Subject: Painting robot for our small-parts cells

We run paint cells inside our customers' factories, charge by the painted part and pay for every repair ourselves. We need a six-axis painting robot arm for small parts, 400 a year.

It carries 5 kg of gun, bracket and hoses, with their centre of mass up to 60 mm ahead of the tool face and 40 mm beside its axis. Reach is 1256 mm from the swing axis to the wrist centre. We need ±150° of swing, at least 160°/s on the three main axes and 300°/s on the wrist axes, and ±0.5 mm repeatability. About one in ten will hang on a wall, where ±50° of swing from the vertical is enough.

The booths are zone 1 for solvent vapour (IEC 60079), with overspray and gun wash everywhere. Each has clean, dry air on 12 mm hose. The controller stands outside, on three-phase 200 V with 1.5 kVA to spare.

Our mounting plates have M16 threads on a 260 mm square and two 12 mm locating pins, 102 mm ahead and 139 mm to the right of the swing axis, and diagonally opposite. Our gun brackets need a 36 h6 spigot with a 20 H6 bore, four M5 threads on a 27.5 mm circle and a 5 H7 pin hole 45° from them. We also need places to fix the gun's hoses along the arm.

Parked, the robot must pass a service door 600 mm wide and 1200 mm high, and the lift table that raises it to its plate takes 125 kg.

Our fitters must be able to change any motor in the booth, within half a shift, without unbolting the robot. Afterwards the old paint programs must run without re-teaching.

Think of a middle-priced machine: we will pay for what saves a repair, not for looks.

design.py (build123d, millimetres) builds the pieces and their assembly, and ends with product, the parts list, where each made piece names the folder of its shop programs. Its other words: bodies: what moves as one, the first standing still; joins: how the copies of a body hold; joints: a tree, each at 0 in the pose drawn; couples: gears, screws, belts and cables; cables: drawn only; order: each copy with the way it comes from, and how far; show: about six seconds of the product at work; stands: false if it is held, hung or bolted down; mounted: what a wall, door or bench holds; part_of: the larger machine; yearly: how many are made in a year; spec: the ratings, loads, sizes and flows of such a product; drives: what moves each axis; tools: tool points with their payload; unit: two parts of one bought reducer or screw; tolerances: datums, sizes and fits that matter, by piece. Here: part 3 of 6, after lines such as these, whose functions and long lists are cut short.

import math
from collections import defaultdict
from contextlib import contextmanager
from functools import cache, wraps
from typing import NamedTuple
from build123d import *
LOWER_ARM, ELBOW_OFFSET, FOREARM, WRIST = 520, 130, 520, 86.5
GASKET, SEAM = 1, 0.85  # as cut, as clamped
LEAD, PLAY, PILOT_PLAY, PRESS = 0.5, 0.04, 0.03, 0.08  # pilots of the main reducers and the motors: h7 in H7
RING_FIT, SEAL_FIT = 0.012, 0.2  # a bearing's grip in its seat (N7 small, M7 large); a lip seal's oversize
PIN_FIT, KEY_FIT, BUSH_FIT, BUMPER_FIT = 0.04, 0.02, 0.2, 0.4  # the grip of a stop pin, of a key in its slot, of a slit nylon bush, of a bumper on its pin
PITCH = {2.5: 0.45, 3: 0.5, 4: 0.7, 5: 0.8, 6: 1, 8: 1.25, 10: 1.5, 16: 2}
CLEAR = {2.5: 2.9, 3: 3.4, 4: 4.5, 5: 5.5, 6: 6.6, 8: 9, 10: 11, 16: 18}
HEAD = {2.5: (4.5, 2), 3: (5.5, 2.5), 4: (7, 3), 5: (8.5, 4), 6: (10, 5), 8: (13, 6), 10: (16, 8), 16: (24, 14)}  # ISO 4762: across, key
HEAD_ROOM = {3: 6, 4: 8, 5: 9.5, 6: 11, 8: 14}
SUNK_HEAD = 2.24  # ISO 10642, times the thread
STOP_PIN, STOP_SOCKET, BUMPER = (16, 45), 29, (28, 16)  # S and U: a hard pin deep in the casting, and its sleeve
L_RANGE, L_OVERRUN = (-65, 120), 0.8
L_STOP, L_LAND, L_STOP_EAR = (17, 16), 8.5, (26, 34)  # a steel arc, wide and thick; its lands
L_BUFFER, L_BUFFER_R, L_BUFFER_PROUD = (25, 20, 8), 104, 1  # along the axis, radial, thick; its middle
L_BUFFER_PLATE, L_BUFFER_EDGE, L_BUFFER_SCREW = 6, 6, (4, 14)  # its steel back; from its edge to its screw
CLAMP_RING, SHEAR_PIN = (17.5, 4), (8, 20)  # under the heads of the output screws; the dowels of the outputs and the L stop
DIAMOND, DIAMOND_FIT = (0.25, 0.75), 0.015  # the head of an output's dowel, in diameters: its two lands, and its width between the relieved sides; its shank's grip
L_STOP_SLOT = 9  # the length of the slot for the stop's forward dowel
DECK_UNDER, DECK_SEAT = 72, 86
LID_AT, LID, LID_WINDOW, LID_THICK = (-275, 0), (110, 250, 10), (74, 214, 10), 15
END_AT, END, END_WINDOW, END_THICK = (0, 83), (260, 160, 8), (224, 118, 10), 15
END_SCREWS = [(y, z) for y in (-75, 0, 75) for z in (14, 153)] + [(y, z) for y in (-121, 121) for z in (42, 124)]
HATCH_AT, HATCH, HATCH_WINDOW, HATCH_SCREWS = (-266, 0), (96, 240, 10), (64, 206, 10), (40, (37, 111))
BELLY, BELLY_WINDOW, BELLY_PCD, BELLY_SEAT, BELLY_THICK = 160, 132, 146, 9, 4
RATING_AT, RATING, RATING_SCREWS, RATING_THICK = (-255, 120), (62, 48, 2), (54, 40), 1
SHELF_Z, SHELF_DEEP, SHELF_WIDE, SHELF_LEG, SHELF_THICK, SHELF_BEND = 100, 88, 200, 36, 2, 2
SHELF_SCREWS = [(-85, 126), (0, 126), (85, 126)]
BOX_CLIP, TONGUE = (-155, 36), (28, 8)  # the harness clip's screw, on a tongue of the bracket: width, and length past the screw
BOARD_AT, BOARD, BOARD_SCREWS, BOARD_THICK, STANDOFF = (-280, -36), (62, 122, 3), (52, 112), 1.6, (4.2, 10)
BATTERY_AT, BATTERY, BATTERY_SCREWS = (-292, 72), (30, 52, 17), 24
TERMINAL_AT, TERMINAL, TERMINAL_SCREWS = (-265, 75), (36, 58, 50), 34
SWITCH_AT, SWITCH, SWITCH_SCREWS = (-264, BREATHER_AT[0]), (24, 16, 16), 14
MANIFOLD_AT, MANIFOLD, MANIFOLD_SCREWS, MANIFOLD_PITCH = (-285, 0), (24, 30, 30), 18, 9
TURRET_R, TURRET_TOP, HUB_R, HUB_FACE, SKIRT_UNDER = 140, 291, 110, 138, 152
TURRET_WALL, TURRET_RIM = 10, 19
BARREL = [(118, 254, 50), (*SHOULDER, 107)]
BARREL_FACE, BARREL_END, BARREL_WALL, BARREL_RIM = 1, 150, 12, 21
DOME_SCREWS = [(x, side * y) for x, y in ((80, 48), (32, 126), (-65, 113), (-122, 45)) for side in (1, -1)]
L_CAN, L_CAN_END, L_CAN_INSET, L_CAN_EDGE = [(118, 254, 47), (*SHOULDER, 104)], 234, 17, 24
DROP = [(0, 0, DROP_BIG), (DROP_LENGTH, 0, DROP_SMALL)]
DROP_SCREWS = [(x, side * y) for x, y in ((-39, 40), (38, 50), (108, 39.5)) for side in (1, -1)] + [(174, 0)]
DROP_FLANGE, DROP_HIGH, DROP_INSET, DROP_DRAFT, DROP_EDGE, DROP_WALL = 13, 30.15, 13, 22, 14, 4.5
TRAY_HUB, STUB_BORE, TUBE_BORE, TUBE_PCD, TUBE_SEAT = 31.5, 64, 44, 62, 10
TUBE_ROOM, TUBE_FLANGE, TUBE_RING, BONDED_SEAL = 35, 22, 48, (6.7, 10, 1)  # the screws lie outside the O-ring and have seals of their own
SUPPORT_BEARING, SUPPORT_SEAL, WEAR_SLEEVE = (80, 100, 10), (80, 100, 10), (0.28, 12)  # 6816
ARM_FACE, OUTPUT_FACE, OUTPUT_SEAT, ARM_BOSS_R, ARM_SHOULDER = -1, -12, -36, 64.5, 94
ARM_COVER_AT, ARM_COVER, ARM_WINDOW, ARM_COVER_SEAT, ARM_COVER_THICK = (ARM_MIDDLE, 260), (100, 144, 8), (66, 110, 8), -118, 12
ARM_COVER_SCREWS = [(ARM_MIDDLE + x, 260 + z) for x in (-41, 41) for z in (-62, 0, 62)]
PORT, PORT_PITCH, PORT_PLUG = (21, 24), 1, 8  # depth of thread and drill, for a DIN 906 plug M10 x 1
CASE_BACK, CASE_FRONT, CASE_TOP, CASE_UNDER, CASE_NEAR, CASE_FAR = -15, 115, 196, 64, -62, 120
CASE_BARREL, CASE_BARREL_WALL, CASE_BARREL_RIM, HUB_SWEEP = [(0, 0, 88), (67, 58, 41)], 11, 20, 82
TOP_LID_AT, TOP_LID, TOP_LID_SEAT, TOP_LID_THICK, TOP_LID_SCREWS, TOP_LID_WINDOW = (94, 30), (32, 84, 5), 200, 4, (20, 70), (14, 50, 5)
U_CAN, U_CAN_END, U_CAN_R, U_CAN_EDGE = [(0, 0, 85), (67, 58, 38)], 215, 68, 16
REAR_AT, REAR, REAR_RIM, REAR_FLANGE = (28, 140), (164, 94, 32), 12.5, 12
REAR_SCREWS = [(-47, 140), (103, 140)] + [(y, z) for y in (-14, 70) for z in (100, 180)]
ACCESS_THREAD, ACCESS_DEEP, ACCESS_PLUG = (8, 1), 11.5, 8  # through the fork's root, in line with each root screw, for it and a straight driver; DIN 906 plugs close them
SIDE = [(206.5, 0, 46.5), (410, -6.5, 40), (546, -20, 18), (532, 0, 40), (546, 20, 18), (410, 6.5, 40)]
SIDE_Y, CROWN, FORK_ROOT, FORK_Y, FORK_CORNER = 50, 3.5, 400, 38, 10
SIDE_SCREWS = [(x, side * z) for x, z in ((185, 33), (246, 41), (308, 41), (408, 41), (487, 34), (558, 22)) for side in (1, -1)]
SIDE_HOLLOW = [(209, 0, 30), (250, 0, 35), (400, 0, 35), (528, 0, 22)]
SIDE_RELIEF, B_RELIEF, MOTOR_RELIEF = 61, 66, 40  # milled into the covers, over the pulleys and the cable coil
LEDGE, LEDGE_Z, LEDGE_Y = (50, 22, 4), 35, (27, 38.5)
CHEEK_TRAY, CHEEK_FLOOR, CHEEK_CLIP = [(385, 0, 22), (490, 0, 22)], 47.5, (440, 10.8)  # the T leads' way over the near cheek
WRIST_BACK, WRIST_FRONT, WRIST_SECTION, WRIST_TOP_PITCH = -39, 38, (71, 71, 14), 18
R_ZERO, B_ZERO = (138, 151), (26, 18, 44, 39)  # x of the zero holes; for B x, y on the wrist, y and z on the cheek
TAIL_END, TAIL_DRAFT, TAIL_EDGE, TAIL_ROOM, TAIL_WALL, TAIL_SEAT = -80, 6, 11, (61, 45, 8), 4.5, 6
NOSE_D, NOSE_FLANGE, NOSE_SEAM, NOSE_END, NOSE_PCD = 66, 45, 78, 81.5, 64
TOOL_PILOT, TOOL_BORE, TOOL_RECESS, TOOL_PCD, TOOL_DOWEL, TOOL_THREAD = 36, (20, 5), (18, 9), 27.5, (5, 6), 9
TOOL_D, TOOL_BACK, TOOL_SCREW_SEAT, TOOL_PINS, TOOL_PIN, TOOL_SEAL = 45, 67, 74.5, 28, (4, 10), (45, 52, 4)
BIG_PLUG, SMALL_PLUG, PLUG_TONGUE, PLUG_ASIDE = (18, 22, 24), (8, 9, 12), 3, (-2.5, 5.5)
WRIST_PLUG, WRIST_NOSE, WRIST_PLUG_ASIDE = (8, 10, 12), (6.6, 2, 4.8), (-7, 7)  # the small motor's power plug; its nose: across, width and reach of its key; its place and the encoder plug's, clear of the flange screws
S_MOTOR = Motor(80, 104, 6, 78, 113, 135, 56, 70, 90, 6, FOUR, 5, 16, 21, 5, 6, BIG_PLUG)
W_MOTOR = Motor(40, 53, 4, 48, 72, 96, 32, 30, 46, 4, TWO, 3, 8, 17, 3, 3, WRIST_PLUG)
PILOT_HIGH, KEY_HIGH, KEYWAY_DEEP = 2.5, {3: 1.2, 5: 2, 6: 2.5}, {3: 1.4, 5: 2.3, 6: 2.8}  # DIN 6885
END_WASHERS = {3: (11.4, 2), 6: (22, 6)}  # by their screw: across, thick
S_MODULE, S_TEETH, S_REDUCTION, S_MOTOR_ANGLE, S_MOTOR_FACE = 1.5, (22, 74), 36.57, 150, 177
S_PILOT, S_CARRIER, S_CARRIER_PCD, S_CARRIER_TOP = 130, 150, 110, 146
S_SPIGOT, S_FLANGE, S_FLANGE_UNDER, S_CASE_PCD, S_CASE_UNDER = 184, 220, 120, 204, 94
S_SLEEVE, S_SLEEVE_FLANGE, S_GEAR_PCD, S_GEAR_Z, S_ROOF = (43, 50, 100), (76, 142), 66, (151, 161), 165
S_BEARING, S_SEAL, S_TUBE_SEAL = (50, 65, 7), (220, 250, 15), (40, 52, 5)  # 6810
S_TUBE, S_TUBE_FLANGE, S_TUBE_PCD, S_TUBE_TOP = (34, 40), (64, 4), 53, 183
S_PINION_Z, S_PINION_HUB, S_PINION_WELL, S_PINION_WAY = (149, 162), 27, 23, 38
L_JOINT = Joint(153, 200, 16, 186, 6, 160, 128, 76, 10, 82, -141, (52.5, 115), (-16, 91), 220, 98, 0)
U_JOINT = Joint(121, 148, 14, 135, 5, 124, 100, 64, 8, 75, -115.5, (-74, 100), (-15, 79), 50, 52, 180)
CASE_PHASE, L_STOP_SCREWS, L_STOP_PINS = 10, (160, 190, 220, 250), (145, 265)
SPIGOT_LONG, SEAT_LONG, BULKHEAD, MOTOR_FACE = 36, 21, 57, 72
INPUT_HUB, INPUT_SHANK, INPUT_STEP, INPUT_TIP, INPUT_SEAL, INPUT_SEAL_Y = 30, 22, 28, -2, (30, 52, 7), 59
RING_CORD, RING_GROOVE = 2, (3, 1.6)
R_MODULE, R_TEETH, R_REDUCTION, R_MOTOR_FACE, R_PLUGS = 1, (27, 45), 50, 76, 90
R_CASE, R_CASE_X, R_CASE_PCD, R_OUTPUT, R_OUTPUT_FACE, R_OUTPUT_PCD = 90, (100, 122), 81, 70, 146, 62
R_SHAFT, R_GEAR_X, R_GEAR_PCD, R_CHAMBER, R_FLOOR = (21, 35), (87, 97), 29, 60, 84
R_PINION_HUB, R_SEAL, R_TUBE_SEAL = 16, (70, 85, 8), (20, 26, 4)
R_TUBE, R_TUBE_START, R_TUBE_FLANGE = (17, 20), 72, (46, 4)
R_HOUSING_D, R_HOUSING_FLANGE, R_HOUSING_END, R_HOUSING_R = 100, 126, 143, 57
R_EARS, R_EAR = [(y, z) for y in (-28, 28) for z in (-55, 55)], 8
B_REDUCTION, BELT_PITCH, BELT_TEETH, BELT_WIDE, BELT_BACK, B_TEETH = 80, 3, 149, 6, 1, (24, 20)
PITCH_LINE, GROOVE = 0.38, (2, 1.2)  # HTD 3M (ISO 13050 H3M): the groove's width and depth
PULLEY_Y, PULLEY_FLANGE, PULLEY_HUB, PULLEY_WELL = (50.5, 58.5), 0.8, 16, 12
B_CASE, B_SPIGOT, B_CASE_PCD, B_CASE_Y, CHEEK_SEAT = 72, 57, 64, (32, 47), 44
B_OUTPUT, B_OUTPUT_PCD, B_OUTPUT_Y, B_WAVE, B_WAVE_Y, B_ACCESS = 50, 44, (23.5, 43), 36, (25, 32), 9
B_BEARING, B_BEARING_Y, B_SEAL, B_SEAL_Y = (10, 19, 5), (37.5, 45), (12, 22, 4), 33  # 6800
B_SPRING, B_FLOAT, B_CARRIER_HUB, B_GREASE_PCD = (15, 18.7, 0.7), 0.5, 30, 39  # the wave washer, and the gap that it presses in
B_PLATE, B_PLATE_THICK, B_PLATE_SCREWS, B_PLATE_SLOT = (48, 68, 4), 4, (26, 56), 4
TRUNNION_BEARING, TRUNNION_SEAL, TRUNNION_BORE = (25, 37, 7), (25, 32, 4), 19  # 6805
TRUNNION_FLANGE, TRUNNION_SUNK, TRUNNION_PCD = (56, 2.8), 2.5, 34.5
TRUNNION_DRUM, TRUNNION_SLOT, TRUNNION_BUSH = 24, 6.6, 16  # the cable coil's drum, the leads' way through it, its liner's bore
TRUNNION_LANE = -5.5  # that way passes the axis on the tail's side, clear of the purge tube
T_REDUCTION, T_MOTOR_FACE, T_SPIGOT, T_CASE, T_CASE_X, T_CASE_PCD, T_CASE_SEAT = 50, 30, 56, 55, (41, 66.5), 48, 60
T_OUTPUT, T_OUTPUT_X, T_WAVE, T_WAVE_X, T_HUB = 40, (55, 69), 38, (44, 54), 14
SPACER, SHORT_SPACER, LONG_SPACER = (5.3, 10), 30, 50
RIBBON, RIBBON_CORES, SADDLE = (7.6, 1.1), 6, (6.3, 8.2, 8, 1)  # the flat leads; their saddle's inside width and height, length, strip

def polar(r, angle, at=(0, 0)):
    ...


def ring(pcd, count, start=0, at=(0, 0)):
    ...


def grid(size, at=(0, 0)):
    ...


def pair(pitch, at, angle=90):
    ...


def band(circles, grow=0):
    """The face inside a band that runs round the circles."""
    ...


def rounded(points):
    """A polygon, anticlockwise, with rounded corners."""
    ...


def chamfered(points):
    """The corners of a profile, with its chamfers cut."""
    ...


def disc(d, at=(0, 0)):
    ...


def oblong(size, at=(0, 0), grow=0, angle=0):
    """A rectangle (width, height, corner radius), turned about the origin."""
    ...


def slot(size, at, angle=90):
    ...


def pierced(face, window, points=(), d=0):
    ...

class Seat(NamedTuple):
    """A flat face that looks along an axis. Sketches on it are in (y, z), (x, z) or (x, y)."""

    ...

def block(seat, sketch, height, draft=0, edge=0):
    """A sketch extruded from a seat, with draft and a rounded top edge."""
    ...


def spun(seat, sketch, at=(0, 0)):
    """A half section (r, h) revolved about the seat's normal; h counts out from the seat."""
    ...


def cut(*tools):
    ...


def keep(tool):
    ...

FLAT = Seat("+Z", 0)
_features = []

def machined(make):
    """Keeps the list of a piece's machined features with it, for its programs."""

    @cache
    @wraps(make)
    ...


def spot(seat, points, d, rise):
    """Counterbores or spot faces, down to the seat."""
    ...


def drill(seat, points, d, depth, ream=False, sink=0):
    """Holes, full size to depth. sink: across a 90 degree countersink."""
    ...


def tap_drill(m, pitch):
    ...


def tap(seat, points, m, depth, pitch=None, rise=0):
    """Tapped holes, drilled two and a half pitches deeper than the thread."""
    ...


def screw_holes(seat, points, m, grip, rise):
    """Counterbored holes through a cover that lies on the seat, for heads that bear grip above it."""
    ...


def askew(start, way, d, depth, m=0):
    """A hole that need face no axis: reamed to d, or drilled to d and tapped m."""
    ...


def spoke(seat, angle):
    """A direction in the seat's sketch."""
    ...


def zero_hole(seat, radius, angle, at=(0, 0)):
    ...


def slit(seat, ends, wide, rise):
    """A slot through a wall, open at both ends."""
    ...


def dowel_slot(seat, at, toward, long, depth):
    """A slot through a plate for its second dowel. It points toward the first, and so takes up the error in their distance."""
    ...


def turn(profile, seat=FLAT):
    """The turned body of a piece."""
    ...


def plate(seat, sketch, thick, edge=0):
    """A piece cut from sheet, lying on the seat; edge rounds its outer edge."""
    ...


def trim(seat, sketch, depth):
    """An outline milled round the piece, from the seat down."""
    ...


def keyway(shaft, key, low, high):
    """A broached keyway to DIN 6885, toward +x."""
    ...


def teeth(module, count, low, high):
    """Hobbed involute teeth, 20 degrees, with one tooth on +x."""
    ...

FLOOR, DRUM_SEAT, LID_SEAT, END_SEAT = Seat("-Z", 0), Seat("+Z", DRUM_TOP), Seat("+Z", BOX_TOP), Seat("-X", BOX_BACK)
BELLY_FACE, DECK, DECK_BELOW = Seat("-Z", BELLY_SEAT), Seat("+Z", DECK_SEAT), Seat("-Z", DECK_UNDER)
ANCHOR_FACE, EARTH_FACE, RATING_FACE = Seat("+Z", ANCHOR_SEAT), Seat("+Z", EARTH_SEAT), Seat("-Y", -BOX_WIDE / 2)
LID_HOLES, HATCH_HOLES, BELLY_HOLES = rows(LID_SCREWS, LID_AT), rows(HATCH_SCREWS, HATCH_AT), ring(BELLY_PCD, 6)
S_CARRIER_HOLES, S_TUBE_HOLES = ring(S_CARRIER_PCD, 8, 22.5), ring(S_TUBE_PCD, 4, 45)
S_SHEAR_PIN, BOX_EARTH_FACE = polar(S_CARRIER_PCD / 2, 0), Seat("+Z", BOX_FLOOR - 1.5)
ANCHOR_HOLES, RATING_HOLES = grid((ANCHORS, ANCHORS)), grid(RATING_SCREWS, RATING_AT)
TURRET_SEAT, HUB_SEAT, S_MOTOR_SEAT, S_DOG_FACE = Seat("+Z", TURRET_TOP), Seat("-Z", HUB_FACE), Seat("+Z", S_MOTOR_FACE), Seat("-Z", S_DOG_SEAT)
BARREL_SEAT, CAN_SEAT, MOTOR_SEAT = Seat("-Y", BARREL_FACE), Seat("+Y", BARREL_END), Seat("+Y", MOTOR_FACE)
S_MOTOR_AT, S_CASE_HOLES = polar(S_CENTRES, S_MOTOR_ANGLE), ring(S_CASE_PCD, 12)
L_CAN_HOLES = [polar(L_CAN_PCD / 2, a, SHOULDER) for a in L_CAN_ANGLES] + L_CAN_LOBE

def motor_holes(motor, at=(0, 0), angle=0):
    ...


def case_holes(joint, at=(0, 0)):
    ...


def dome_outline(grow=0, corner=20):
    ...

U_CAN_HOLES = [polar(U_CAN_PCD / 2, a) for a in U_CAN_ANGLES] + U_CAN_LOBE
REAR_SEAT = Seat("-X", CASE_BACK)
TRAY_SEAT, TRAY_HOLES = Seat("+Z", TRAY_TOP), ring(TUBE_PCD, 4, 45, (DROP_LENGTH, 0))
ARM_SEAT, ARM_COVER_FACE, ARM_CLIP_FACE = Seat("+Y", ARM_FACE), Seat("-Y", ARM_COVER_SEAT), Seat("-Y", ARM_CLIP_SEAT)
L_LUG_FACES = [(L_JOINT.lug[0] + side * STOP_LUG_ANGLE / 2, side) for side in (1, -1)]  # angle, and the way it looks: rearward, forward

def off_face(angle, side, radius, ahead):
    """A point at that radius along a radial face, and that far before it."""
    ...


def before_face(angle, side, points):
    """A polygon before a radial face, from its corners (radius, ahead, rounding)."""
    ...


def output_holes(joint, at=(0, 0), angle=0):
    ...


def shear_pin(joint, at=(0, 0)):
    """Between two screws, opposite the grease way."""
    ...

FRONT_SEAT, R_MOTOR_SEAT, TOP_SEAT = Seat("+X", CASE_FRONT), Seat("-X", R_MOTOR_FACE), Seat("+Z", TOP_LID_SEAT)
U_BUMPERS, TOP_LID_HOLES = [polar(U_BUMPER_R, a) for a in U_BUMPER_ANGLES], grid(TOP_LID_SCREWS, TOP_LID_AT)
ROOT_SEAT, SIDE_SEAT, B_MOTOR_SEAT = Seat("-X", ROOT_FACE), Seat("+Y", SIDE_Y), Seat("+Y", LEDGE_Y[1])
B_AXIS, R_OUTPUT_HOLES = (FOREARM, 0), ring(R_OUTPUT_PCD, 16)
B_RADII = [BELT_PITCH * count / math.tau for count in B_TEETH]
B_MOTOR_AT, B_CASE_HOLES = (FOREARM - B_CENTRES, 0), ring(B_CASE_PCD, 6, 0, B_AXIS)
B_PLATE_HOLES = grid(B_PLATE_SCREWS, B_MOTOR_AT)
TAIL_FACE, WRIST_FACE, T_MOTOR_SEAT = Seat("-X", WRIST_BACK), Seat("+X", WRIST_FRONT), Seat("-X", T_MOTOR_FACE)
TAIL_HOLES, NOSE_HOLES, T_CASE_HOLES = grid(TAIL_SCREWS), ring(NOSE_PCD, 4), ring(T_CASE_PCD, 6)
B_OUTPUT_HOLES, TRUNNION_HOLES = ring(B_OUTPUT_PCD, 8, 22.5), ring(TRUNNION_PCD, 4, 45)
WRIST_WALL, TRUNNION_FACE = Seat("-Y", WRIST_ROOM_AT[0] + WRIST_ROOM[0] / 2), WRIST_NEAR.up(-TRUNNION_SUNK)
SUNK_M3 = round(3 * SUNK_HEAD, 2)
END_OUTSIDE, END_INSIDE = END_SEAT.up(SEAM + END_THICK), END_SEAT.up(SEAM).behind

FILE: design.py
@machined
def make_rating_plate():
    with BuildPart() as tag:
        plate(RATING_FACE, pierced(oblong(RATING, RATING_AT), None, RATING_HOLES, CLEAR[2.5]), RATING_THICK)
    return tag.part


@machined
def make_b_motor_plate():
    with BuildPart() as mount:
        slots = [slot((CLEAR[4] + B_PLATE_SLOT, CLEAR[4]), p, 0) for p in B_PLATE_HOLES]  # they set the belt's tension
        plate(B_MOTOR_SEAT, pierced(oblong(B_PLATE, B_MOTOR_AT), disc(W_MOTOR.pilot + 0.3, B_MOTOR_AT)).cut(*slots).face(), B_PLATE_THICK)
        tap(B_MOTOR_SEAT.up(B_PLATE_THICK), motor_holes(W_MOTOR, B_MOTOR_AT, 90), 4, B_PLATE_THICK + 1.5)
    return mount.part


def clamp_ring(pcd, m):
    """Spreads the heads' load over the casting, so that the screws keep their preload."""
    wide, thick = CLAMP_RING
    with BuildPart() as made:
        plate(FLAT, pierced(disc(pcd + wide), disc(pcd - wide), ring(pcd, 8, 22.5), CLEAR[m]), thick)
    return made.part


@machined
def make_s_clamp_ring():
    return clamp_ring(S_CARRIER_PCD, 8)


@machined
def make_l_clamp_ring():
    return clamp_ring(L_JOINT.output_pcd, L_JOINT.output_screw)


@machined
def make_u_clamp_ring():
    return clamp_ring(U_JOINT.output_pcd, U_JOINT.output_screw)


L_STOP_GRIP, L_BUFFER_SEAT = L_STOP[1] - 6.5, L_BUFFER_PLATE + L_BUFFER[2] - L_BUFFER_PROUD
L_LANDS = [(angle - limit + side * L_OVERRUN, side) for (angle, side), limit in zip(L_LUG_FACES, L_RANGE)]  # where the lug's faces come to rest


def on_l_case(angles, at=(0, 0)):
    return [polar(L_JOINT.pcd / 2, a, at) for a in angles]


def l_buffer_seats():
    """The screw hole in each buffer's seat, and the way the seat looks."""
    middle = BARREL_SEAT.up(L_STOP[1] / 2)
    return [(middle.point(*off_face(angle, side, L_BUFFER_R, L_BUFFER_SEAT)), spoke(middle, angle - 90 * side)) for angle, side in L_LANDS]


@machined
def make_l_stop():
    """Lies on the L reducer's flange under four of its screws; a dowel behind each end takes the blow. Each end is a land, and beside it an ear that backs the buffer."""
    (wide, thick), (ear, slope), far = L_STOP, L_STOP_EAR, L_JOINT.pcd
    step, tip = (L_JOINT.pcd - wide) / 2 + L_LAND, L_BUFFER_R + L_BUFFER[1] / 2
    with BuildSketch() as arc:
        Circle((L_JOINT.pcd + wide) / 2)
        Circle((L_JOINT.pcd - wide) / 2, mode=Mode.SUBTRACT)
        for land in L_LANDS:
            add(before_face(*land, [(step, 0), (tip, 0), (tip, ear, 3), (L_JOINT.pcd / 2, slope)]))
            cut(before_face(*land, [(-far, -far), (far, -far), (far, L_BUFFER_SEAT), (step, L_BUFFER_SEAT, 1), (step, 0), (-far, 0)]))
    with BuildPart() as stop:
        plate(BARREL_SEAT, arc.face(), thick)
        screw_holes(BARREL_SEAT, on_l_case(L_STOP_SCREWS), L_JOINT.screw, L_STOP_GRIP, thick - L_STOP_GRIP)
        rear, forward = on_l_case(L_STOP_PINS)
        drill(BARREL_SEAT.up(thick), [rear], SHEAR_PIN[0], thick + 1, ream=True)
        dowel_slot(BARREL_SEAT.up(thick), forward, rear, L_STOP_SLOT, thick + 0.5)
        m, long = L_BUFFER_SCREW
        for start, way in l_buffer_seats():
            askew(start, way, tap_drill(m, PITCH[m]), long - L_BUFFER_PLATE + 2, m)
    return stop.part


def end_washer(m):
    """Holds a pinion or pulley against its shaft's shoulder."""
    d, thick = END_WASHERS[m]
    with BuildPart() as washer:
        plate(FLAT, disc(d), thick)
        drill(FLAT.up(thick), [(0, 0)], CLEAR[m], thick + 1, sink=round(m * SUNK_HEAD, 2))
    return washer.part


@machined
def make_small_end_washer():
    return end_washer(3)


@machined
def make_large_end_washer():
    return end_washer(6)


SHELF_TOP, SHELF_UNDER, SHELF_BACK = Seat("+Z", SHELF_Z + SHELF_THICK), Seat("-Z", SHELF_Z), END_INSIDE.level
BOARD_HOLES, BOARD_SEAT = grid(BOARD_SCREWS, BOARD_AT), SHELF_UNDER.behind.up(STANDOFF[1])
BATTERY_HOLES, SWITCH_HOLES, TERMINAL_HOLES = pair(BATTERY_SCREWS, BATTERY_AT), pair(SWITCH_SCREWS, SWITCH_AT, 0), pair(TERMINAL_SCREWS, TERMINAL_AT)
MANIFOLD_HOLES = pair(MANIFOLD_SCREWS, MANIFOLD_AT)

SHELF_HOLES = [(STANDOFF[0], BOARD_HOLES), (CLEAR[3], BATTERY_HOLES + SWITCH_HOLES + MANIFOLD_HOLES), (CLEAR[4], TERMINAL_HOLES), (CLEAR[5], [BOX_CLIP])]


def shelf_outline(back):
    """The shelf with the tongue that carries the harness's first clip, which so comes out with the end plate."""
    front, half, tip, (near, far) = SHELF_BACK + SHELF_DEEP, SHELF_WIDE / 2, BOX_CLIP[0] + TONGUE[1], (BOX_CLIP[1] + side * TONGUE[0] / 2 for side in (-1, 1))
    return rounded([(back, -half), (front, -half), (front, near, 8), (tip, near, 6), (tip, far, 6), (front, far, 8), (front, half), (back, half)])


@machined
def make_connector_bracket():
    x, z, t = SHELF_BACK, SHELF_Z, SHELF_THICK
    section = [(x, z, SHELF_BEND + t), (x + SHELF_DEEP, z), (x + SHELF_DEEP, z + t), (x + t, z + t, SHELF_BEND), (x + t, z + SHELF_LEG), (x, z + SHELF_LEG)]
    with BuildPart() as bracket:
        add(block(Seat("+Y", -SHELF_WIDE / 2), rounded(section), SHELF_WIDE))
        add(block(SHELF_UNDER.behind, shelf_outline(x + SHELF_LEG), t))
        drill(END_INSIDE.up(t), SHELF_SCREWS, CLEAR[5], t + 1)
        for d, holes in SHELF_HOLES:
            drill(SHELF_TOP, holes, d, t + 1)
    return bracket.part


@cache
def make_encoder_board():
    with BuildPart() as board:
        add(block(FLAT, pierced(oblong(BOARD), None, grid(BOARD_SCREWS), 3.2), BOARD_THICK))
    return board.part


def gasket(seat, outside, window, holes, m):
    """Flat rubber of 55 Shore A, drawn as cut; it is clamped to SEAM."""
    with BuildPart() as seal:
        plate(seat.up((SEAM - GASKET) / 2), pierced(outside, window, holes, CLEAR[m]), GASKET)
    return seal.part


@machined
def make_lid_gasket():
    return gasket(LID_SEAT, oblong(LID, LID_AT), oblong(LID_WINDOW, LID_AT), LID_HOLES, 6)


@machined
def make_end_gasket():
    return gasket(END_SEAT, oblong(END, END_AT), oblong(END_WINDOW, END_AT), END_SCREWS, 6)


@machined
def make_bottom_gasket():
    return gasket(BELLY_FACE, disc(BELLY), disc(BELLY_WINDOW), BELLY_HOLES, 4)


@machined
def make_blanking_gasket():
    return gasket(BELLY_FACE, oblong(HATCH, HATCH_AT), oblong(HATCH_WINDOW, HATCH_AT), HATCH_HOLES, 4)


@machined
def make_dome_gasket():
    return gasket(TURRET_SEAT, dome_outline(-0.5), dome_outline(-TURRET_RIM, 10), DOME_SCREWS, 6)


@machined
def make_l_motor_gasket():
    return gasket(CAN_SEAT, band(L_CAN, -0.5), band(BARREL, -BARREL_RIM), L_CAN_HOLES, 6)


@machined
def make_u_motor_gasket():
    return gasket(CAN_SEAT, band(U_CAN, -0.5), band(CASE_BARREL, -CASE_BARREL_RIM), U_CAN_HOLES, 6)


@machined
def make_teardrop_gasket():
    return gasket(TRAY_SEAT, band(DROP, -0.5), band(DROP, -DROP_INSET - DROP_WALL), DROP_SCREWS, 5)


@machined
def make_arm_gasket():
    return gasket(ARM_COVER_FACE, oblong(ARM_COVER, ARM_COVER_AT), oblong(ARM_WINDOW, ARM_COVER_AT), ARM_COVER_SCREWS, 5)


@machined
def make_rear_gasket():
    return gasket(REAR_SEAT, oblong(REAR, REAR_AT), oblong(REAR, REAR_AT, -REAR_RIM), REAR_SCREWS, 5)


@machined
def make_top_gasket():
    return gasket(TOP_SEAT, oblong(TOP_LID, TOP_LID_AT), oblong(TOP_LID_WINDOW, TOP_LID_AT), TOP_LID_HOLES, 4)


@machined
def make_side_gasket():
    run, (x, z) = [(x, 0, r) for x, _, r in SIDE_HOLLOW[:-1]], SIDE_SCREWS[-4]
    window = band([*run, (x, -z, -HEAD_ROOM[4]), (*B_AXIS, B_RELIEF / 2), (x, z, -HEAD_ROOM[4]), *run[:0:-1]])
    return gasket(SIDE_SEAT, band(SIDE), window, SIDE_SCREWS, 4)


@machined
def make_tail_gasket():
    return gasket(TAIL_FACE, oblong(WRIST_SECTION), oblong(TAIL_ROOM), TAIL_HOLES, 3)


# ======== Turned pieces; z is their axis, and counts as the link's coordinate along it
def level(z, way="+"):
    return Seat(way + "Z", z)


@machined
def make_s_cable_tube():
    inner, outer, flange, low = S_TUBE[0] / 2, (S_TUBE[1] - PLAY) / 2, S_TUBE_FLANGE[0] / 2, DECK_UNDER - S_TUBE_FLANGE[1]
    with BuildPart() as tube:
        turn([(inner, low, 1), (flange, low, LEAD), (flange, DECK_UNDER, LEAD), (outer, DECK_UNDER), (outer, S_TUBE_TOP, 1), (inner, S_TUBE_TOP, 1)])
        drill(level(low, "-"), S_TUBE_HOLES, CLEAR[4], S_TUBE_FLANGE[1] + 1)
    return tube.part


@machined
def make_r_cable_tube():
    """Pressed into the forearm's root, where the R reducer's output traps its flange."""
    inner, outer, flange, end = R_TUBE[0] / 2, R_TUBE[1] / 2, (R_TUBE_FLANGE[0] + PRESS) / 2, R_OUTPUT_FACE + R_TUBE_FLANGE[1]
    with BuildPart() as tube:
        turn([(inner, R_TUBE_START, LEAD), (outer, R_TUBE_START, LEAD), (outer, R_OUTPUT_FACE), (flange, R_OUTPUT_FACE, 0.3), (flange, end, LEAD), (inner, end, 1)])
    return tube.part


@machined
def make_l_seal_ring():
    """Pressed into the turret's bulkhead; it holds the L input seal."""
    seat, rim, way, low, high = INPUT_SEAL[1] / 2, (L_JOINT.seal_seat + PRESS) / 2, INPUT_SEAL[0] / 2 + 5, INPUT_SEAL_Y, INPUT_SEAL_Y + INPUT_SEAL[2]
    with BuildPart() as holder:
        turn([(seat, low, LEAD), (rim, low, 0.3), (rim, high, LEAD), (rim - 3, high), (rim - 3, high + 2, 0.3), (way, high + 2, 0.3), (way, high), (seat, high)])
    return holder.part


def tip_radius(module, count):
    return module * (count + 2) / 2


def pinion(motor, module, count, hub, start, end, well):
    """A keyed pinion; z counts from the motor's flange."""
    hole, tip, web = motor.shaft / 2, tip_radius(module, count), motor.reach + 0.5
    with BuildPart() as gear:
        turn([(hole, motor.collar, 0.3), (hub / 2, motor.collar, LEAD), (hub / 2, start), (tip, start, 0.3), (tip, end, 0.3), (well / 2, end, 0.3), (well / 2, web), (hole, web)])
        keyway(motor.shaft, motor.key, motor.collar - 1, end + 1)
        teeth(module, count, start, end)
    return gear.part


@machined
def make_s_pinion():
    return pinion(S_MOTOR, S_MODULE, S_TEETH[0], S_PINION_HUB, S_MOTOR_FACE - S_PINION_Z[1], S_MOTOR_FACE - S_PINION_Z[0], S_PINION_WELL)


@machined
def make_r_pinion():
    return pinion(W_MOTOR, R_MODULE, R_TEETH[0], R_PINION_HUB, R_GEAR_X[0] - 1 - R_MOTOR_FACE, R_GEAR_X[1] + 1 - R_MOTOR_FACE, PULLEY_WELL)


S_GEAR_HOLES, R_GEAR_HOLES, R_CASE_HOLES = ring(S_GEAR_PCD, 6), ring(R_GEAR_PCD, 6), ring(R_CASE_PCD, 8)
S_GEAR_SEAT, R_GEAR_SEAT, R_SHAFT_END = level(S_GEAR_Z[1] - 4.5), level(R_GEAR_X[0] + 3.2, "-"), R_GEAR_X[1] - 2


@machined
def make_s_centre_gear():
    hole, tip, hub, (low, high) = S_SLEEVE[1] / 2, tip_radius(S_MODULE, S_TEETH[1]), S_SLEEVE[1] / 2 + 2.4, S_GEAR_Z
    with BuildPart() as gear:
        turn([(hole, low, LEAD), (tip, low, 0.3), (tip, high, 0.3), (hub, high), (hub, S_ROOF, 0.3), (hole, S_ROOF, 0.3)])
        spot(S_GEAR_SEAT, S_GEAR_HOLES, HEAD_ROOM[4], high - S_GEAR_SEAT.level)
        drill(S_GEAR_SEAT, S_GEAR_HOLES, CLEAR[4], S_GEAR_SEAT.level - low + 1)
        teeth(S_MODULE, S_TEETH[1], low, high)
    return gear.part


@machined
def make_r_gear():
    hole, pilot, tip, (low, high) = R_SHAFT[0] / 2, R_SHAFT[1] / 2, tip_radius(R_MODULE, R_TEETH[1]), R_GEAR_X
    with BuildPart() as gear:
        turn([(hole, low, 0.3), (tip, low, 0.3), (tip, high, 0.3), (pilot, high, 0.3), (pilot, R_SHAFT_END), (hole, R_SHAFT_END)])
        spot(R_GEAR_SEAT, R_GEAR_HOLES, HEAD_ROOM[3], R_GEAR_SEAT.level - low)
        drill(R_GEAR_SEAT, R_GEAR_HOLES, CLEAR[3], R_SHAFT_END - R_GEAR_SEAT.level + 1)
        teeth(R_MODULE, R_TEETH[1], low, high)
    return gear.part


@machined
def make_r_housing():
    """Holds the R reducer and its lip seal."""
    pilot, neck, seal, blank, seal_seat = R_CASE / 2, R_HOUSING_D / 2, R_SEAL[1] / 2, math.ceil(math.hypot(*R_EARS[0])) + R_EAR, R_HOUSING_END - R_SEAL[2]
    ears = [(0, 0, R_HOUSING_R), (*R_EARS[3], R_EAR), (*R_EARS[1], R_EAR), (0, 0, R_HOUSING_R), (*R_EARS[0], R_EAR), (*R_EARS[2], R_EAR)]
    with BuildPart() as housing:
        turn([(pilot, CASE_FRONT, LEAD), (blank, CASE_FRONT), (blank, R_HOUSING_FLANGE), (neck, R_HOUSING_FLANGE), (neck, R_HOUSING_END, 1), (seal, R_HOUSING_END, LEAD),
              (seal, seal_seat), (R_OUTPUT / 2 + 1, seal_seat), (R_OUTPUT / 2 + 1, R_CASE_X[1]), (pilot, R_CASE_X[1])])
        trim(level(CASE_FRONT, "-"), band(ears), R_HOUSING_FLANGE - CASE_FRONT + 0.5)
        drill(level(CASE_FRONT, "-"), R_EARS, CLEAR[5], R_HOUSING_FLANGE - CASE_FRONT + 1)
        tap(level(R_CASE_X[1], "-"), R_CASE_HOLES, 3, 7.5)
        zero_hole(level(R_ZERO[0]), neck, 90)
    return housing.part


B_RING, B_GREASE_HOLES, B_SPRING_SEAT = ring(B_CASE_PCD, 6), ring(B_GREASE_PCD, 2, 90), B_BEARING_Y[0] + B_BEARING[2] + B_FLOAT


@machined
def make_b_input_carrier():
    """Closes the B reducer with a lip seal. The outer bearing is pressed against its rib; the inner one floats on a wave washer."""
    tight, loose, rib = (B_BEARING[1] - RING_FIT) / 2, (B_BEARING[1] + RING_FIT) / 2, B_BEARING[1] / 2 - 1.5
    seal, hub, rim, step = B_SEAL[1] / 2, B_CARRIER_HUB / 2, (B_CASE - PLAY) / 2, B_SEAL_Y + B_SEAL[2]
    with BuildPart() as carrier:
        turn([(seal, B_SEAL_Y, 0.3), (hub, B_SEAL_Y, LEAD), (hub, B_CASE_Y[1]), (rim, B_CASE_Y[1], 0.3), (rim, SIDE_Y), (tight, SIDE_Y, 0.3), (tight, B_BEARING_Y[1]),
              (rib, B_BEARING_Y[1]), (rib, B_SPRING_SEAT), (loose, B_SPRING_SEAT), (loose, step, 0.3), (seal, step)])
        drill(level(SIDE_Y), B_RING, CLEAR[3], SIDE_Y - B_CASE_Y[1] + 1, sink=SUNK_M3)
        tap(level(SIDE_Y), B_GREASE_HOLES, 4, SIDE_Y - B_CASE_Y[1] + 1.5)  # grease inlet and outlet
    return carrier.part


TRUNNION_BACK, TRUNNION_SEAT = -TRUNNION_FACE.level, CHEEK_FLOOR - TRUNNION_BEARING[2]
TRUNNION_TOP, TRUNNION_SEAL_SEAT = TRUNNION_BACK + TRUNNION_FLANGE[1], TRUNNION_SEAT - 0.2 - TRUNNION_SEAL[2]
COIL_Y = (CHEEK_FLOOR + 0.4, CHEEK_FLOOR + 0.4 + RIBBON[0])


@machined
def make_b_trunnion_carrier():
    seal, seat, rim, spigot = TRUNNION_SEAL[1] / 2, (TRUNNION_BEARING[1] - RING_FIT) / 2, (B_CASE - PLAY) / 2, B_SPIGOT / 2
    with BuildPart() as carrier:
        turn([(seal, TRUNNION_SEAL_SEAT, 0.3), (spigot, TRUNNION_SEAL_SEAT, LEAD), (spigot, CHEEK_SEAT), (rim, CHEEK_SEAT, 0.3), (rim, CHEEK_FLOOR), (seat, CHEEK_FLOOR, 0.3), (seat, TRUNNION_SEAT), (seal, TRUNNION_SEAT)])
        drill(level(CHEEK_FLOOR), B_RING, CLEAR[3], CHEEK_FLOOR - CHEEK_SEAT + 1, sink=SUNK_M3)
    return carrier.part


@machined
def make_b_trunnion():
    """Its journal is hard and ground; its slotted end is the drum of the T leads' coil."""
    hole, flange, journal, drum, (start, end) = TRUNNION_BORE / 2, (TRUNNION_FLANGE[0] - PLAY) / 2, TRUNNION_BEARING[0] / 2, TRUNNION_DRUM / 2, COIL_Y
    with BuildPart() as trunnion:
        turn([(hole, TRUNNION_BACK, LEAD), (flange, TRUNNION_BACK, 0.3), (flange, TRUNNION_TOP, 0.3), (journal, TRUNNION_TOP), (journal, CHEEK_FLOOR), (drum, CHEEK_FLOOR + 1.5), (drum, end, LEAD), (hole, end, 1)])
        slit(level(start), [(TRUNNION_LANE, -2 * drum), (TRUNNION_LANE, 0)], TRUNNION_SLOT, end - start)
        drill(level(TRUNNION_TOP), TRUNNION_HOLES, CLEAR[3], TRUNNION_FLANGE[1] + 1, sink=SUNK_M3)
    return trunnion.part


PULLEY_WEB = LEDGE_Y[1] + W_MOTOR.reach + 0.5
PULLEY_TIPS = [round(r - PITCH_LINE, 2) for r in B_RADII]


def grooves(seat, tip, count, rise):
    """Round-bottomed grooves for a 3 mm belt, standing on the pulley's flange."""
    centre = tip - GROOVE[1] + GROOVE[0] / 2
    _features.append(dict(kind="grooves", seat=seat, tip=tip, centre=centre, count=count, d=GROOVE[0], rise=rise))
    groove = block(seat, band([(centre, 0, GROOVE[0] / 2), (centre + 3, 0, GROOVE[0] / 2)]), rise)
    cut(*(groove.rotate(Axis.Z, 360 * (k + 0.5) / count) for k in range(count)))


@machined
def make_b_motor_pulley():
    """Flanged on the outer side; its mate is flanged on the inner side."""
    hole, well, tip, (low, high), start = W_MOTOR.shaft / 2, PULLEY_WELL / 2, PULLEY_TIPS[0], PULLEY_Y, LEDGE_Y[1] + W_MOTOR.collar
    flange = high - PULLEY_FLANGE
    with BuildPart() as pulley:
        turn([(hole, start, 0.3), (PULLEY_HUB / 2, start, LEAD), (PULLEY_HUB / 2, low), (tip, low), (tip, flange), (tip + 2, flange), (tip + 2, high), (well, high, 0.3), (well, PULLEY_WEB), (hole, PULLEY_WEB)])
        grooves(level(flange, "-"), tip, B_TEETH[0], flange - low)
        keyway(W_MOTOR.shaft, W_MOTOR.key, start - 1, high + 1)
    return pulley.part


@machined
def make_b_input_pulley():
    hole, well, tip, (low, high) = W_MOTOR.shaft / 2, PULLEY_WELL / 2, PULLEY_TIPS[1], PULLEY_Y
    flange, boss = low + PULLEY_FLANGE, B_BEARING[0] / 2 + 1.3  # the boss bears on the inner ring
    with BuildPart() as pulley:
        turn([(hole, SIDE_Y, 0.3), (boss, SIDE_Y), (boss, low), (tip + 2, low), (tip + 2, flange), (tip, flange), (tip, high), (well, high, 0.3), (well, PULLEY_WEB), (hole, PULLEY_WEB)])
        grooves(level(flange), tip, B_TEETH[1], high - flange)
        keyway(W_MOTOR.shaft, W_MOTOR.key, SIDE_Y - 1, high + 1)
    return pulley.part


@machined
def make_t_housing():
    """Carries the T motor and its reducer on one axis; the three come out of the wrist together."""
    hole, outer, flange, spigot, pilot = T_CASE / 2, NOSE_D / 2, WRIST_SECTION[0] / 2, (T_SPIGOT - PLAY) / 2, W_MOTOR.pilot / 2
    with BuildPart() as housing:
        turn([(pilot, T_MOTOR_FACE, LEAD), (spigot, T_MOTOR_FACE, LEAD), (spigot, WRIST_FRONT), (flange, WRIST_FRONT, 0.3), (flange, NOSE_FLANGE, LEAD), (outer, NOSE_FLANGE),
              (outer, NOSE_SEAM, 0.3), (hole, NOSE_SEAM, 0.3), (hole, T_CASE_X[0]), (pilot, T_CASE_X[0])])
        screw_holes(level(WRIST_FRONT), NOSE_HOLES, 3, NOSE_FLANGE - WRIST_FRONT, NOSE_SEAM - NOSE_FLANGE)
        tap(level(T_MOTOR_FACE, "-"), T_CASE_HOLES, 3, T_CASE_X[0] - T_MOTOR_FACE + 1.5)  # right through, from the open side
        tap(level(T_MOTOR_FACE, "-"), motor_holes(W_MOTOR), 4, 7.1)
        zero_hole(level((WRIST_FRONT + NOSE_FLANGE) / 2), flange, 45)  # its mate is the tool flange's dowel hole
    return housing.part


TOOL_SEAL_SEAT = NOSE_SEAM - TOOL_SEAL[2]


@machined
def make_t_seal_cap():
    seat, spigot, outer, lip = TOOL_SEAL[1] / 2, (T_CASE + PRESS) / 2, NOSE_D / 2, TOOL_D / 2 + 0.5
    with BuildPart() as cap:
        turn([(seat, TOOL_SEAL_SEAT, 0.3), (spigot, TOOL_SEAL_SEAT, 0.3), (spigot, NOSE_SEAM), (outer, NOSE_SEAM, 0.3), (outer, NOSE_END - 0.3, LEAD), (lip, NOSE_END - 0.3, 0.3), (lip, NOSE_SEAM), (seat, NOSE_SEAM)])
        spot(level(NOSE_SEAM - 0.5), NOSE_HOLES, HEAD_ROOM[3], NOSE_END - NOSE_SEAM + 0.5)
    return cap.part


TOOL_PIN_HOLES = ring(TOOL_PINS, 2, 90)


@machined
def make_tool_flange():
    seat, outer, pilot, well, hole, face = T_OUTPUT / 2, TOOL_D / 2, TOOL_PILOT / 2, HEAD_ROOM[5] / 2, CLEAR[5] / 2, T_OUTPUT_X[1]
    (bore_r, bore_z), (recess_r, recess_z) = [(d / 2, WRIST - depth) for d, depth in (TOOL_BORE, TOOL_RECESS)]
    with BuildPart() as flange:
        turn([(seat, TOOL_BACK, 0.3), (outer, TOOL_BACK, LEAD), (outer, NOSE_END, LEAD), (pilot, NOSE_END), (pilot, WRIST, 0.3), (bore_r, WRIST, 0.3), (bore_r, bore_z), (recess_r, bore_z),
              (recess_r, recess_z), (well, recess_z), (well, TOOL_SCREW_SEAT), (hole, TOOL_SCREW_SEAT), (hole, face), (seat, face)])
        tap(level(WRIST), ring(TOOL_PCD, 4, 45), 5, TOOL_THREAD)
        drill(level(WRIST), [(TOOL_PCD / 2, 0)], *TOOL_DOWEL, ream=True)
        drill(level(face, "-"), TOOL_PIN_HOLES, TOOL_PIN[0], TOOL_PIN[1] / 2 + 1, ream=True)
    return flange.part


# ======== Bought parts, drawn simply
def hexagon(across):
    return rounded([polar(across / math.sqrt(3), a) for a in range(0, 360, 60)])


def solid(profile):
    return spun(FLAT, rounded(chamfered(profile)))


def tube(inner, outer, low, high, edge=0):
    return solid([(inner / 2, low), (outer / 2, low, edge), (outer / 2, high, edge), (inner / 2, high)])


def sockets(seat, points, d, depth):
    """Plain holes in a bought part."""
    cut(*(block(seat.behind, disc(d, p), depth) for p in points))


def threads(seat, points, m, depth):
    return [{"male": False, "d": m, "pitch": PITCH[m], "from": tuple(seat.point(*p)), "to": tuple(seat.up(-depth).point(*p))} for p in points]


@cache
def make_screw(m, long, kind="ISO4762"):
    head, key = HEAD[m]
    tip = min(0.12 * m, 0.6)
    shank = [(0, -long), (m / 2, -long, tip)]
    top, crown, key = {
        "ISO4762": (m, [(m / 2, 0), (head / 2, 0), (head / 2, m, 0.08 * m)], key),
        "ISO7380": (0.55 * m, [(m / 2, 0), (0.9 * m, 0), (0.9 * m, 0.15 * m), (0.7 * m, 0.4 * m), (0.45 * m, 0.55 * m)], 0.65 * m),
        "ISO10642": (0, [(m / 2, (1 - SUNK_HEAD) * m / 2), (SUNK_HEAD * m / 2, 0)], 0.65 * m),
        "ISO4026": (0, [(m / 2, 0)], m / 2),
    }[kind]
    with BuildPart() as screw:
        add(solid([*shank, *crown, (0, top)]))
        cut(block(level(top, "-"), hexagon(key), 0.5 * m if kind != "ISO7380" else 0.35 * m))
    return screw.part


WASHERS = {"ISO7089 M16": (17, 30, 3), "ISO7089 M4": (4.3, 9, 0.8), "DIN 6797 M5": (5.3, 10, 0.6), "DIN 6797 M3": (3.2, 6, 0.4)}


@cache
def make_washer(name):
    return tube(*WASHERS[name][:2], 0, WASHERS[name][2])


@cache
def make_nut():
    with BuildPart() as nut:
        add(block(FLAT, hexagon(8), 4.7))
        cut(tube(0, 5, 0, 4.7))
    return nut.part


@cache
def make_dowel(size, over=0):
    return tube(0, size[0] + over, 0, size[1], size[0] / 10)


DIAMOND_PINS = {"Diamond pin": SHEAR_PIN, "Small diamond pin": TOOL_PIN}


@cache
def make_diamond_pin(size):
    """Clocks an output that its pilot centres. The head bears only on two lands, toward y, so it gives along x, the radius."""
    (d, long), (land, across) = size, (share * size[0] for share in DIAMOND)
    half = [(land / 2, -d / 2), (across / 2, 0), (land / 2, d / 2)]
    with BuildPart() as pin:
        add(tube(0, d - PLAY, 0, long, d / 10))
        keep(block(FLAT, rounded([*half, *((-x, -y) for x, y in half)]), long))
        add(solid([(0, 0), ((d + DIAMOND_FIT) / 2, 0, d / 10), ((d + DIAMOND_FIT) / 2, long / 2), (0, long / 2)]))
    return pin.part


@cache
def make_standoff():
    return tube(3, STANDOFF[0], 0, STANDOFF[1])


@cache
def make_bearing(size, outer):
    d, big, wide = size
    split = d + 0.32 * (big - d)
    return tube(split + 0.2, big, 0, wide, 0.3) if outer else tube(d, split, 0, wide)


@cache
def make_seal(size):
    """A radial lip seal, open toward +z; lip and rim are drawn free, a little into shaft and bore."""
    inner, outer, wide = size[0] / 2, (size[1] + SEAL_FIT) / 2, size[2]
    t = (outer - inner) / 4
    return solid([(inner + t, 0), (outer, 0, 0.3), (outer, wide), (outer - t, wide), (outer - t, t), (inner + 2 * t, t), (inner + t, 0.9 * wide), (inner - 0.15, 0.75 * wide), (inner - 0.15, 0.6 * wide)])


@cache
def make_wear_sleeve():
    """The hard face that a lip seal runs on, at the root of a support's stub."""
    return tube(SUPPORT_SEAL[0] - PRESS, SUPPORT_SEAL[0] + 2 * WEAR_SLEEVE[0], -TRAY_HUB - WEAR_SLEEVE[1], -TRAY_HUB)


@cache
def make_grease_plug():
    """Its thread is a taper that seals itself; drawn parallel"""
    return make_screw(10, PORT_PLUG, "ISO4026")


@cache
def make_access_plug():
    """A taper plug like the grease plug; drawn parallel"""
    return make_screw(ACCESS_THREAD[0], ACCESS_PLUG, "ISO4026")


@cache
def make_bonded_seal():
    """Drawn as clamped, its rubber lip flush with its steel ring."""
    return tube(*BONDED_SEAL[:2], 0, BONDED_SEAL[2])


@cache
def make_spacer(long):
    return tube(*SPACER, 0, long)


@cache
def make_b_wave_washer():
    """Drawn flat at its free height, a little into the bearing that it presses"""
    return tube(*B_SPRING[:2], B_SPRING_SEAT - B_SPRING[2], B_SPRING_SEAT)


@cache
def make_o_ring(inner):
    return Solid.make_torus((inner + RING_CORD) / 2, RING_CORD / 2)


@cache
def make_cable_bush():
    """Lines the trunnion; the T leads enter by its slit, which holds them."""
    with BuildPart() as bush:
        add(tube(TRUNNION_BUSH, TRUNNION_BORE + BUSH_FIT, TRUNNION_BACK, COIL_Y[1] - 1.5, 0.3))
        cut(block(FLAT, oblong((3 * RIBBON[1], TRUNNION_BORE, 0.5), (TRUNNION_LANE, -TRUNNION_BORE / 2)), COIL_Y[1]))
    return bush.part


@cache
def make_tube_bush(size, hole):
    """Keeps the harness off the mouth of a cable tube."""
    inner, collar, long, thick = size
    return solid([(inner / 2, -long, 0.3), ((hole + PRESS) / 2, -long, 0.3), ((hole + PRESS) / 2, 0), (collar / 2, 0), (collar / 2, thick), (inner / 2, thick, thick)])


@cache
def make_bumper():
    return tube(STOP_PIN[0] - BUMPER_FIT, BUMPER[0], 0, BUMPER[1], 1)


@cache
def make_l_buffer():
    """The pad and its steel back. The screw's head bears on the steel, 4 under the pad's face."""
    m = L_BUFFER_SCREW[0]
    with BuildPart() as buffer:
        add(block(FLAT, pierced(oblong((*L_BUFFER[:2], 1), (L_BUFFER[0] / 2 - L_BUFFER_EDGE, 0)), disc(CLEAR[m])), L_BUFFER_PLATE + L_BUFFER[2]))
        cut(block(level(L_BUFFER_PLATE), disc(HEAD_ROOM[m]), L_BUFFER[2]))
    return buffer.part


def tongue(plug, tight=0):
    """A plug's nose, keyed by one cut corner. The wrist power plug's is round with a key: neither it nor the encoder plug's goes into the other's socket."""
    if plug == WRIST_PLUG:
        d, key, reach = WRIST_NOSE
        return (disc(d + tight) + oblong((key + tight, reach + tight, 0.5), (0, reach / 2))).face()
    w, long = 0.3 * plug[1] + tight / 2, 0.3 * plug[2] + tight / 2
    return rounded([(-w, -long), (w, -long), (w, long - 1.5), (w - 1.5, long), (-w, long)])


@cache
def make_plug(plug):
    with BuildPart() as made:
        add(block(Seat("+X", 0), oblong((*plug[1:], 1)), plug[0]))
        add(block(Seat("-X", 0), tongue(plug, PRESS), PLUG_TONGUE))
    return made.part


def plug_places(motor):
    """The sockets for power and brake, and for the encoder. The small motor has both on its end cap."""
    on_cap = lambda aside: Pos(motor.encoder / 2 + 4, aside, -motor.brake - 7)
    if motor.plug == WRIST_PLUG:
        return [on_cap(aside) for aside in WRIST_PLUG_ASIDE]
    return Pos(motor.frame / 2, PLUG_ASIDE[0], -(motor.stator + motor.brake) / 2), on_cap(PLUG_ASIDE[1])


def motor_body(motor):
    """The square frame, its corners cut back for the screws."""
    half, flat = motor.frame / 2, math.sqrt(2) * (motor.pcd - HEAD[motor.screw][0] - 0.6) / 2 - motor.frame / 2
    return rounded([(half, -flat), (half, flat), (flat, half), (-flat, half), (-half, flat), (-half, -flat), (-flat, -half), (flat, -half)])

@cache
def make_stator(motor):
    with BuildPart() as stator:
        add(block(FLAT.behind, oblong((motor.frame, motor.frame, 1)), motor.flange))
        keep(tube(0, motor.corner, -motor.flange, 0))
        add([block(FLAT.behind, motor_body(motor), motor.stator), tube(0, motor.pilot - PILOT_PLAY, -1, PILOT_HIGH, 0.3)])
        sockets(FLAT, motor_holes(motor), CLEAR[motor.screw], motor.flange)
        cut(tube(0, 1.25 * motor.shaft + 0.1, -motor.length, PILOT_HIGH), tube(0, motor.frame / 2 + 1, 9 - motor.stator, -10))
    return stator.part


@cache
def make_rotor(motor):
    journal, middle = 1.25 * motor.shaft, -(motor.stator + motor.brake) / 2
    with BuildPart() as rotor:
        add([tube(0, journal, -motor.brake - 8, motor.collar), tube(0, motor.shaft - 0.02, 0, motor.reach, 0.3), tube(0, motor.frame / 2, 9.2 - motor.stator, -10.2)])
        add([tube(0, 0.6 * motor.frame, middle - 2, middle + 2), tube(0, 0.6 * motor.encoder, -motor.brake - 8, -motor.brake - 7)])  # brake disc, code disc
        add(shaft_key(motor, motor.collar + 1, motor.reach - 0.5))
        sockets(level(motor.reach), [(0, 0)], motor.tip, 2.5 * motor.tip)
    return rotor.part


def shaft_key(motor, low, high, under=PLAY):
    half, top = (motor.key - under) / 2, motor.shaft / 2 + KEY_HIGH[motor.key]
    return block(level(low), rounded([(top - motor.key, -half), (top, -half), (top, half), (top - motor.key, half)]), high - low)


def socket(place, plug):
    return block(Seat("-X", 0), tongue(plug), PLUG_TONGUE).moved(place)


@cache
def make_brake(motor):
    middle = -(motor.stator + motor.brake) / 2
    with BuildPart() as brake:
        add(block(level(-motor.stator, "-"), motor_body(motor), motor.brake - motor.stator))
        cut(tube(0, 1.25 * motor.shaft + 1, -motor.length, 0), tube(0, 0.6 * motor.frame + 2, middle - 2.3, middle + 2.3))
        if motor.plug == BIG_PLUG:
            cut(socket(plug_places(motor)[0], BIG_PLUG))
    return brake.part


@cache
def make_encoder(motor):
    places = list(zip(plug_places(motor), (motor.plug, SMALL_PLUG)))[motor.plug == BIG_PLUG:]
    with BuildPart() as encoder:
        add([tube(0, motor.encoder, -motor.length, -motor.brake, 1), *(block(Seat("-X", 0), oblong((*plug[1:], 1)), 9).moved(place) for place, plug in places)])
        cut(tube(0, 0.6 * motor.encoder + 2, -motor.brake - 10, -motor.brake), *(socket(place, plug) for place, plug in places))
    return encoder.part


def keyed_bore(motor, low, high):
    half, to = motor.key / 2, motor.shaft / 2 + KEYWAY_DEEP[motor.key]
    cut(tube(0, motor.shaft, low, high), block(level(low), rounded([(0, -half), (to, -half), (to, half), (0, half)]), high - low))


@cache
def make_s_reducer_case():
    inner, body, flange, spigot = S_CARRIER / 2 + 0.05, S_SPIGOT / 2 - 2, S_FLANGE / 2, (S_SPIGOT - PILOT_PLAY) / 2
    with BuildPart() as case:
        add(solid([(inner, S_CASE_UNDER), (body, S_CASE_UNDER, 1), (body, S_FLANGE_UNDER), (flange, S_FLANGE_UNDER, 1), (flange, HUB_FACE), (spigot, HUB_FACE), (spigot, S_CARRIER_TOP, LEAD), (inner, S_CARRIER_TOP)]))
        cut(tube(0, S_CARRIER + 12.1, S_CASE_UNDER + 10, S_CARRIER_TOP - 10))
        sockets(level(HUB_FACE), S_CASE_HOLES, CLEAR[8], HUB_FACE - S_FLANGE_UNDER)
    return case.part


@cache
def make_s_reducer_carrier():
    with BuildPart() as carrier:
        add([tube(S_SLEEVE[0], S_PILOT - PILOT_PLAY, DECK_SEAT, S_CASE_UNDER, 0.3), tube(S_SLEEVE[0], S_CARRIER, S_CASE_UNDER - 2, S_CARRIER_TOP)])
        add(tube(S_CARRIER - 2, S_CARRIER + 12, S_CASE_UNDER + 10.05, S_CARRIER_TOP - 10.05))  # the angular-contact pair
        cut(tube(0, S_SLEEVE[1] + 0.1, S_SLEEVE[2] - 0.2, S_CARRIER_TOP), tube(0, S_SLEEVE_FLANGE[0] + 2, S_SLEEVE_FLANGE[1] - 1, S_CARRIER_TOP))
        sockets(level(DECK_SEAT, "-"), S_CARRIER_HOLES, 8, 16)
        sockets(level(DECK_SEAT, "-"), [S_SHEAR_PIN], SHEAR_PIN[0], SHEAR_PIN[1] / 2)
    return carrier.part


@cache
def make_s_reducer_input():
    with BuildPart() as sleeve:
        add([tube(S_SLEEVE[0], S_SLEEVE[1] - 0.01, S_SLEEVE[2], S_ROOF + S_BEARING[2], 0.3), tube(S_SLEEVE[0], S_SLEEVE_FLANGE[0], S_SLEEVE_FLANGE[1], S_GEAR_Z[0])])
        sockets(level(S_GEAR_Z[0]), S_GEAR_HOLES, 4, 9)
    return sleeve.part


# The L and U reducers: z runs along -y of the link, so each level is the negative of a y.
def case_grip(joint):
    return joint.thick - joint.screw - 0.5


def output_ring(joint):
    return joint.output - 10


@cache
def make_reducer_case(joint):
    inner, spigot, flange, seat = joint.output / 2 + 0.05, (joint.spigot - PILOT_PLAY) / 2, joint.flange / 2, -BARREL_FACE - joint.thick
    back, holes = seat - SPIGOT_LONG, case_holes(joint)
    with BuildPart() as case:
        add(solid([(inner, back), (spigot, back, 1), (spigot, seat), (flange, seat, LEAD), (flange, -BARREL_FACE, LEAD), (inner, -BARREL_FACE)]))
        cut(tube(0, joint.output + 10.1, back + 8, -10))
        sockets(level(-BARREL_FACE), holes, CLEAR[joint.screw], joint.thick)
        sockets(level(-BARREL_FACE), holes, HEAD_ROOM[joint.screw], joint.thick - case_grip(joint))
        if joint == L_JOINT:
            sockets(level(-BARREL_FACE), on_l_case(L_STOP_PINS), SHEAR_PIN[0], SHEAR_PIN[1] / 2)
    return case.part


@cache
def make_reducer_output(joint):
    back, face, groove = -BARREL_FACE - joint.thick - SPIGOT_LONG, -OUTPUT_FACE, output_ring(joint) - 0.2
    with BuildPart() as output:
        add([tube(INPUT_HUB + 0.1, joint.output - PILOT_PLAY, back, face, LEAD), tube(joint.output - 2, joint.output + 10, back + 8.05, -10.05)])
        cut(tube(groove, groove + 2 * RING_GROOVE[0], face - RING_GROOVE[1], face))
        sockets(level(face), output_holes(joint), joint.output_screw, 20)
        sockets(level(face), [shear_pin(joint)], SHEAR_PIN[0], SHEAR_PIN[1] / 2)
    return output.part


@cache
def make_reducer_input(motor):
    """z counts from the motor's flange. The input gear's teeth are left off"""
    tip = MOTOR_FACE - INPUT_TIP
    with BuildPart() as gear:
        add([tube(CLEAR[motor.tip], INPUT_HUB, motor.collar, MOTOR_FACE - INPUT_STEP, LEAD), tube(CLEAR[motor.tip], INPUT_SHANK, motor.collar + 1, tip, LEAD)])
        keyed_bore(motor, motor.collar, motor.reach + 1)
    return gear.part


# The strain wave units R and B are bolted at their output faces. The fixed spline is the end wall of each case.
R_CASE_SEAT, R_END_WALL, B_END_WALL = level(R_CASE_X[0] + 3.2, "-"), R_CASE_X[0] + 3, B_CASE_Y[1] - 2
R_OUTPUT_THREADS, B_OUTPUT_THREADS = (level(R_OUTPUT_FACE), R_OUTPUT_HOLES, 3, 7), (level(B_OUTPUT_Y[0], "-"), B_OUTPUT_HOLES, 3, 6)


@cache
def make_r_reducer_case():
    with BuildPart() as case:
        add([tube(R_OUTPUT - 3.9, R_CASE - PLAY, *R_CASE_X, 0.3), tube(R_SHAFT[1] + 0.06, R_OUTPUT, R_CASE_X[0], R_END_WALL)])
        cut(tube(0, R_OUTPUT + 2.1, R_CASE_X[0] + 8, R_CASE_X[1] - 5))
        sockets(level(R_CASE_X[0], "-"), R_CASE_HOLES, CLEAR[3], R_CASE_X[1] - R_CASE_X[0])
        sockets(level(R_CASE_X[0], "-"), R_CASE_HOLES, HEAD_ROOM[3], R_CASE_SEAT.level - R_CASE_X[0])
    return case.part


@cache
def make_r_reducer_output():
    hole = R_SHAFT[1] + 0.06
    with BuildPart() as output:
        add([tube(hole, R_OUTPUT - 4, R_END_WALL + 1, R_CASE_X[1] + 2), tube(hole, R_OUTPUT - PLAY, R_CASE_X[1] + 1, R_OUTPUT_FACE, 0.3)])
        add(tube(hole, R_OUTPUT + 2, R_CASE_X[0] + 8.05, R_CASE_X[1] - 5.05))  # the crossed rollers
        cut(tube(0, R_SHAFT[1] + 9.1, R_CASE_X[1] - 0.1, R_CASE_X[1] + 12.1))
        sockets(*R_OUTPUT_THREADS)
    return output.part
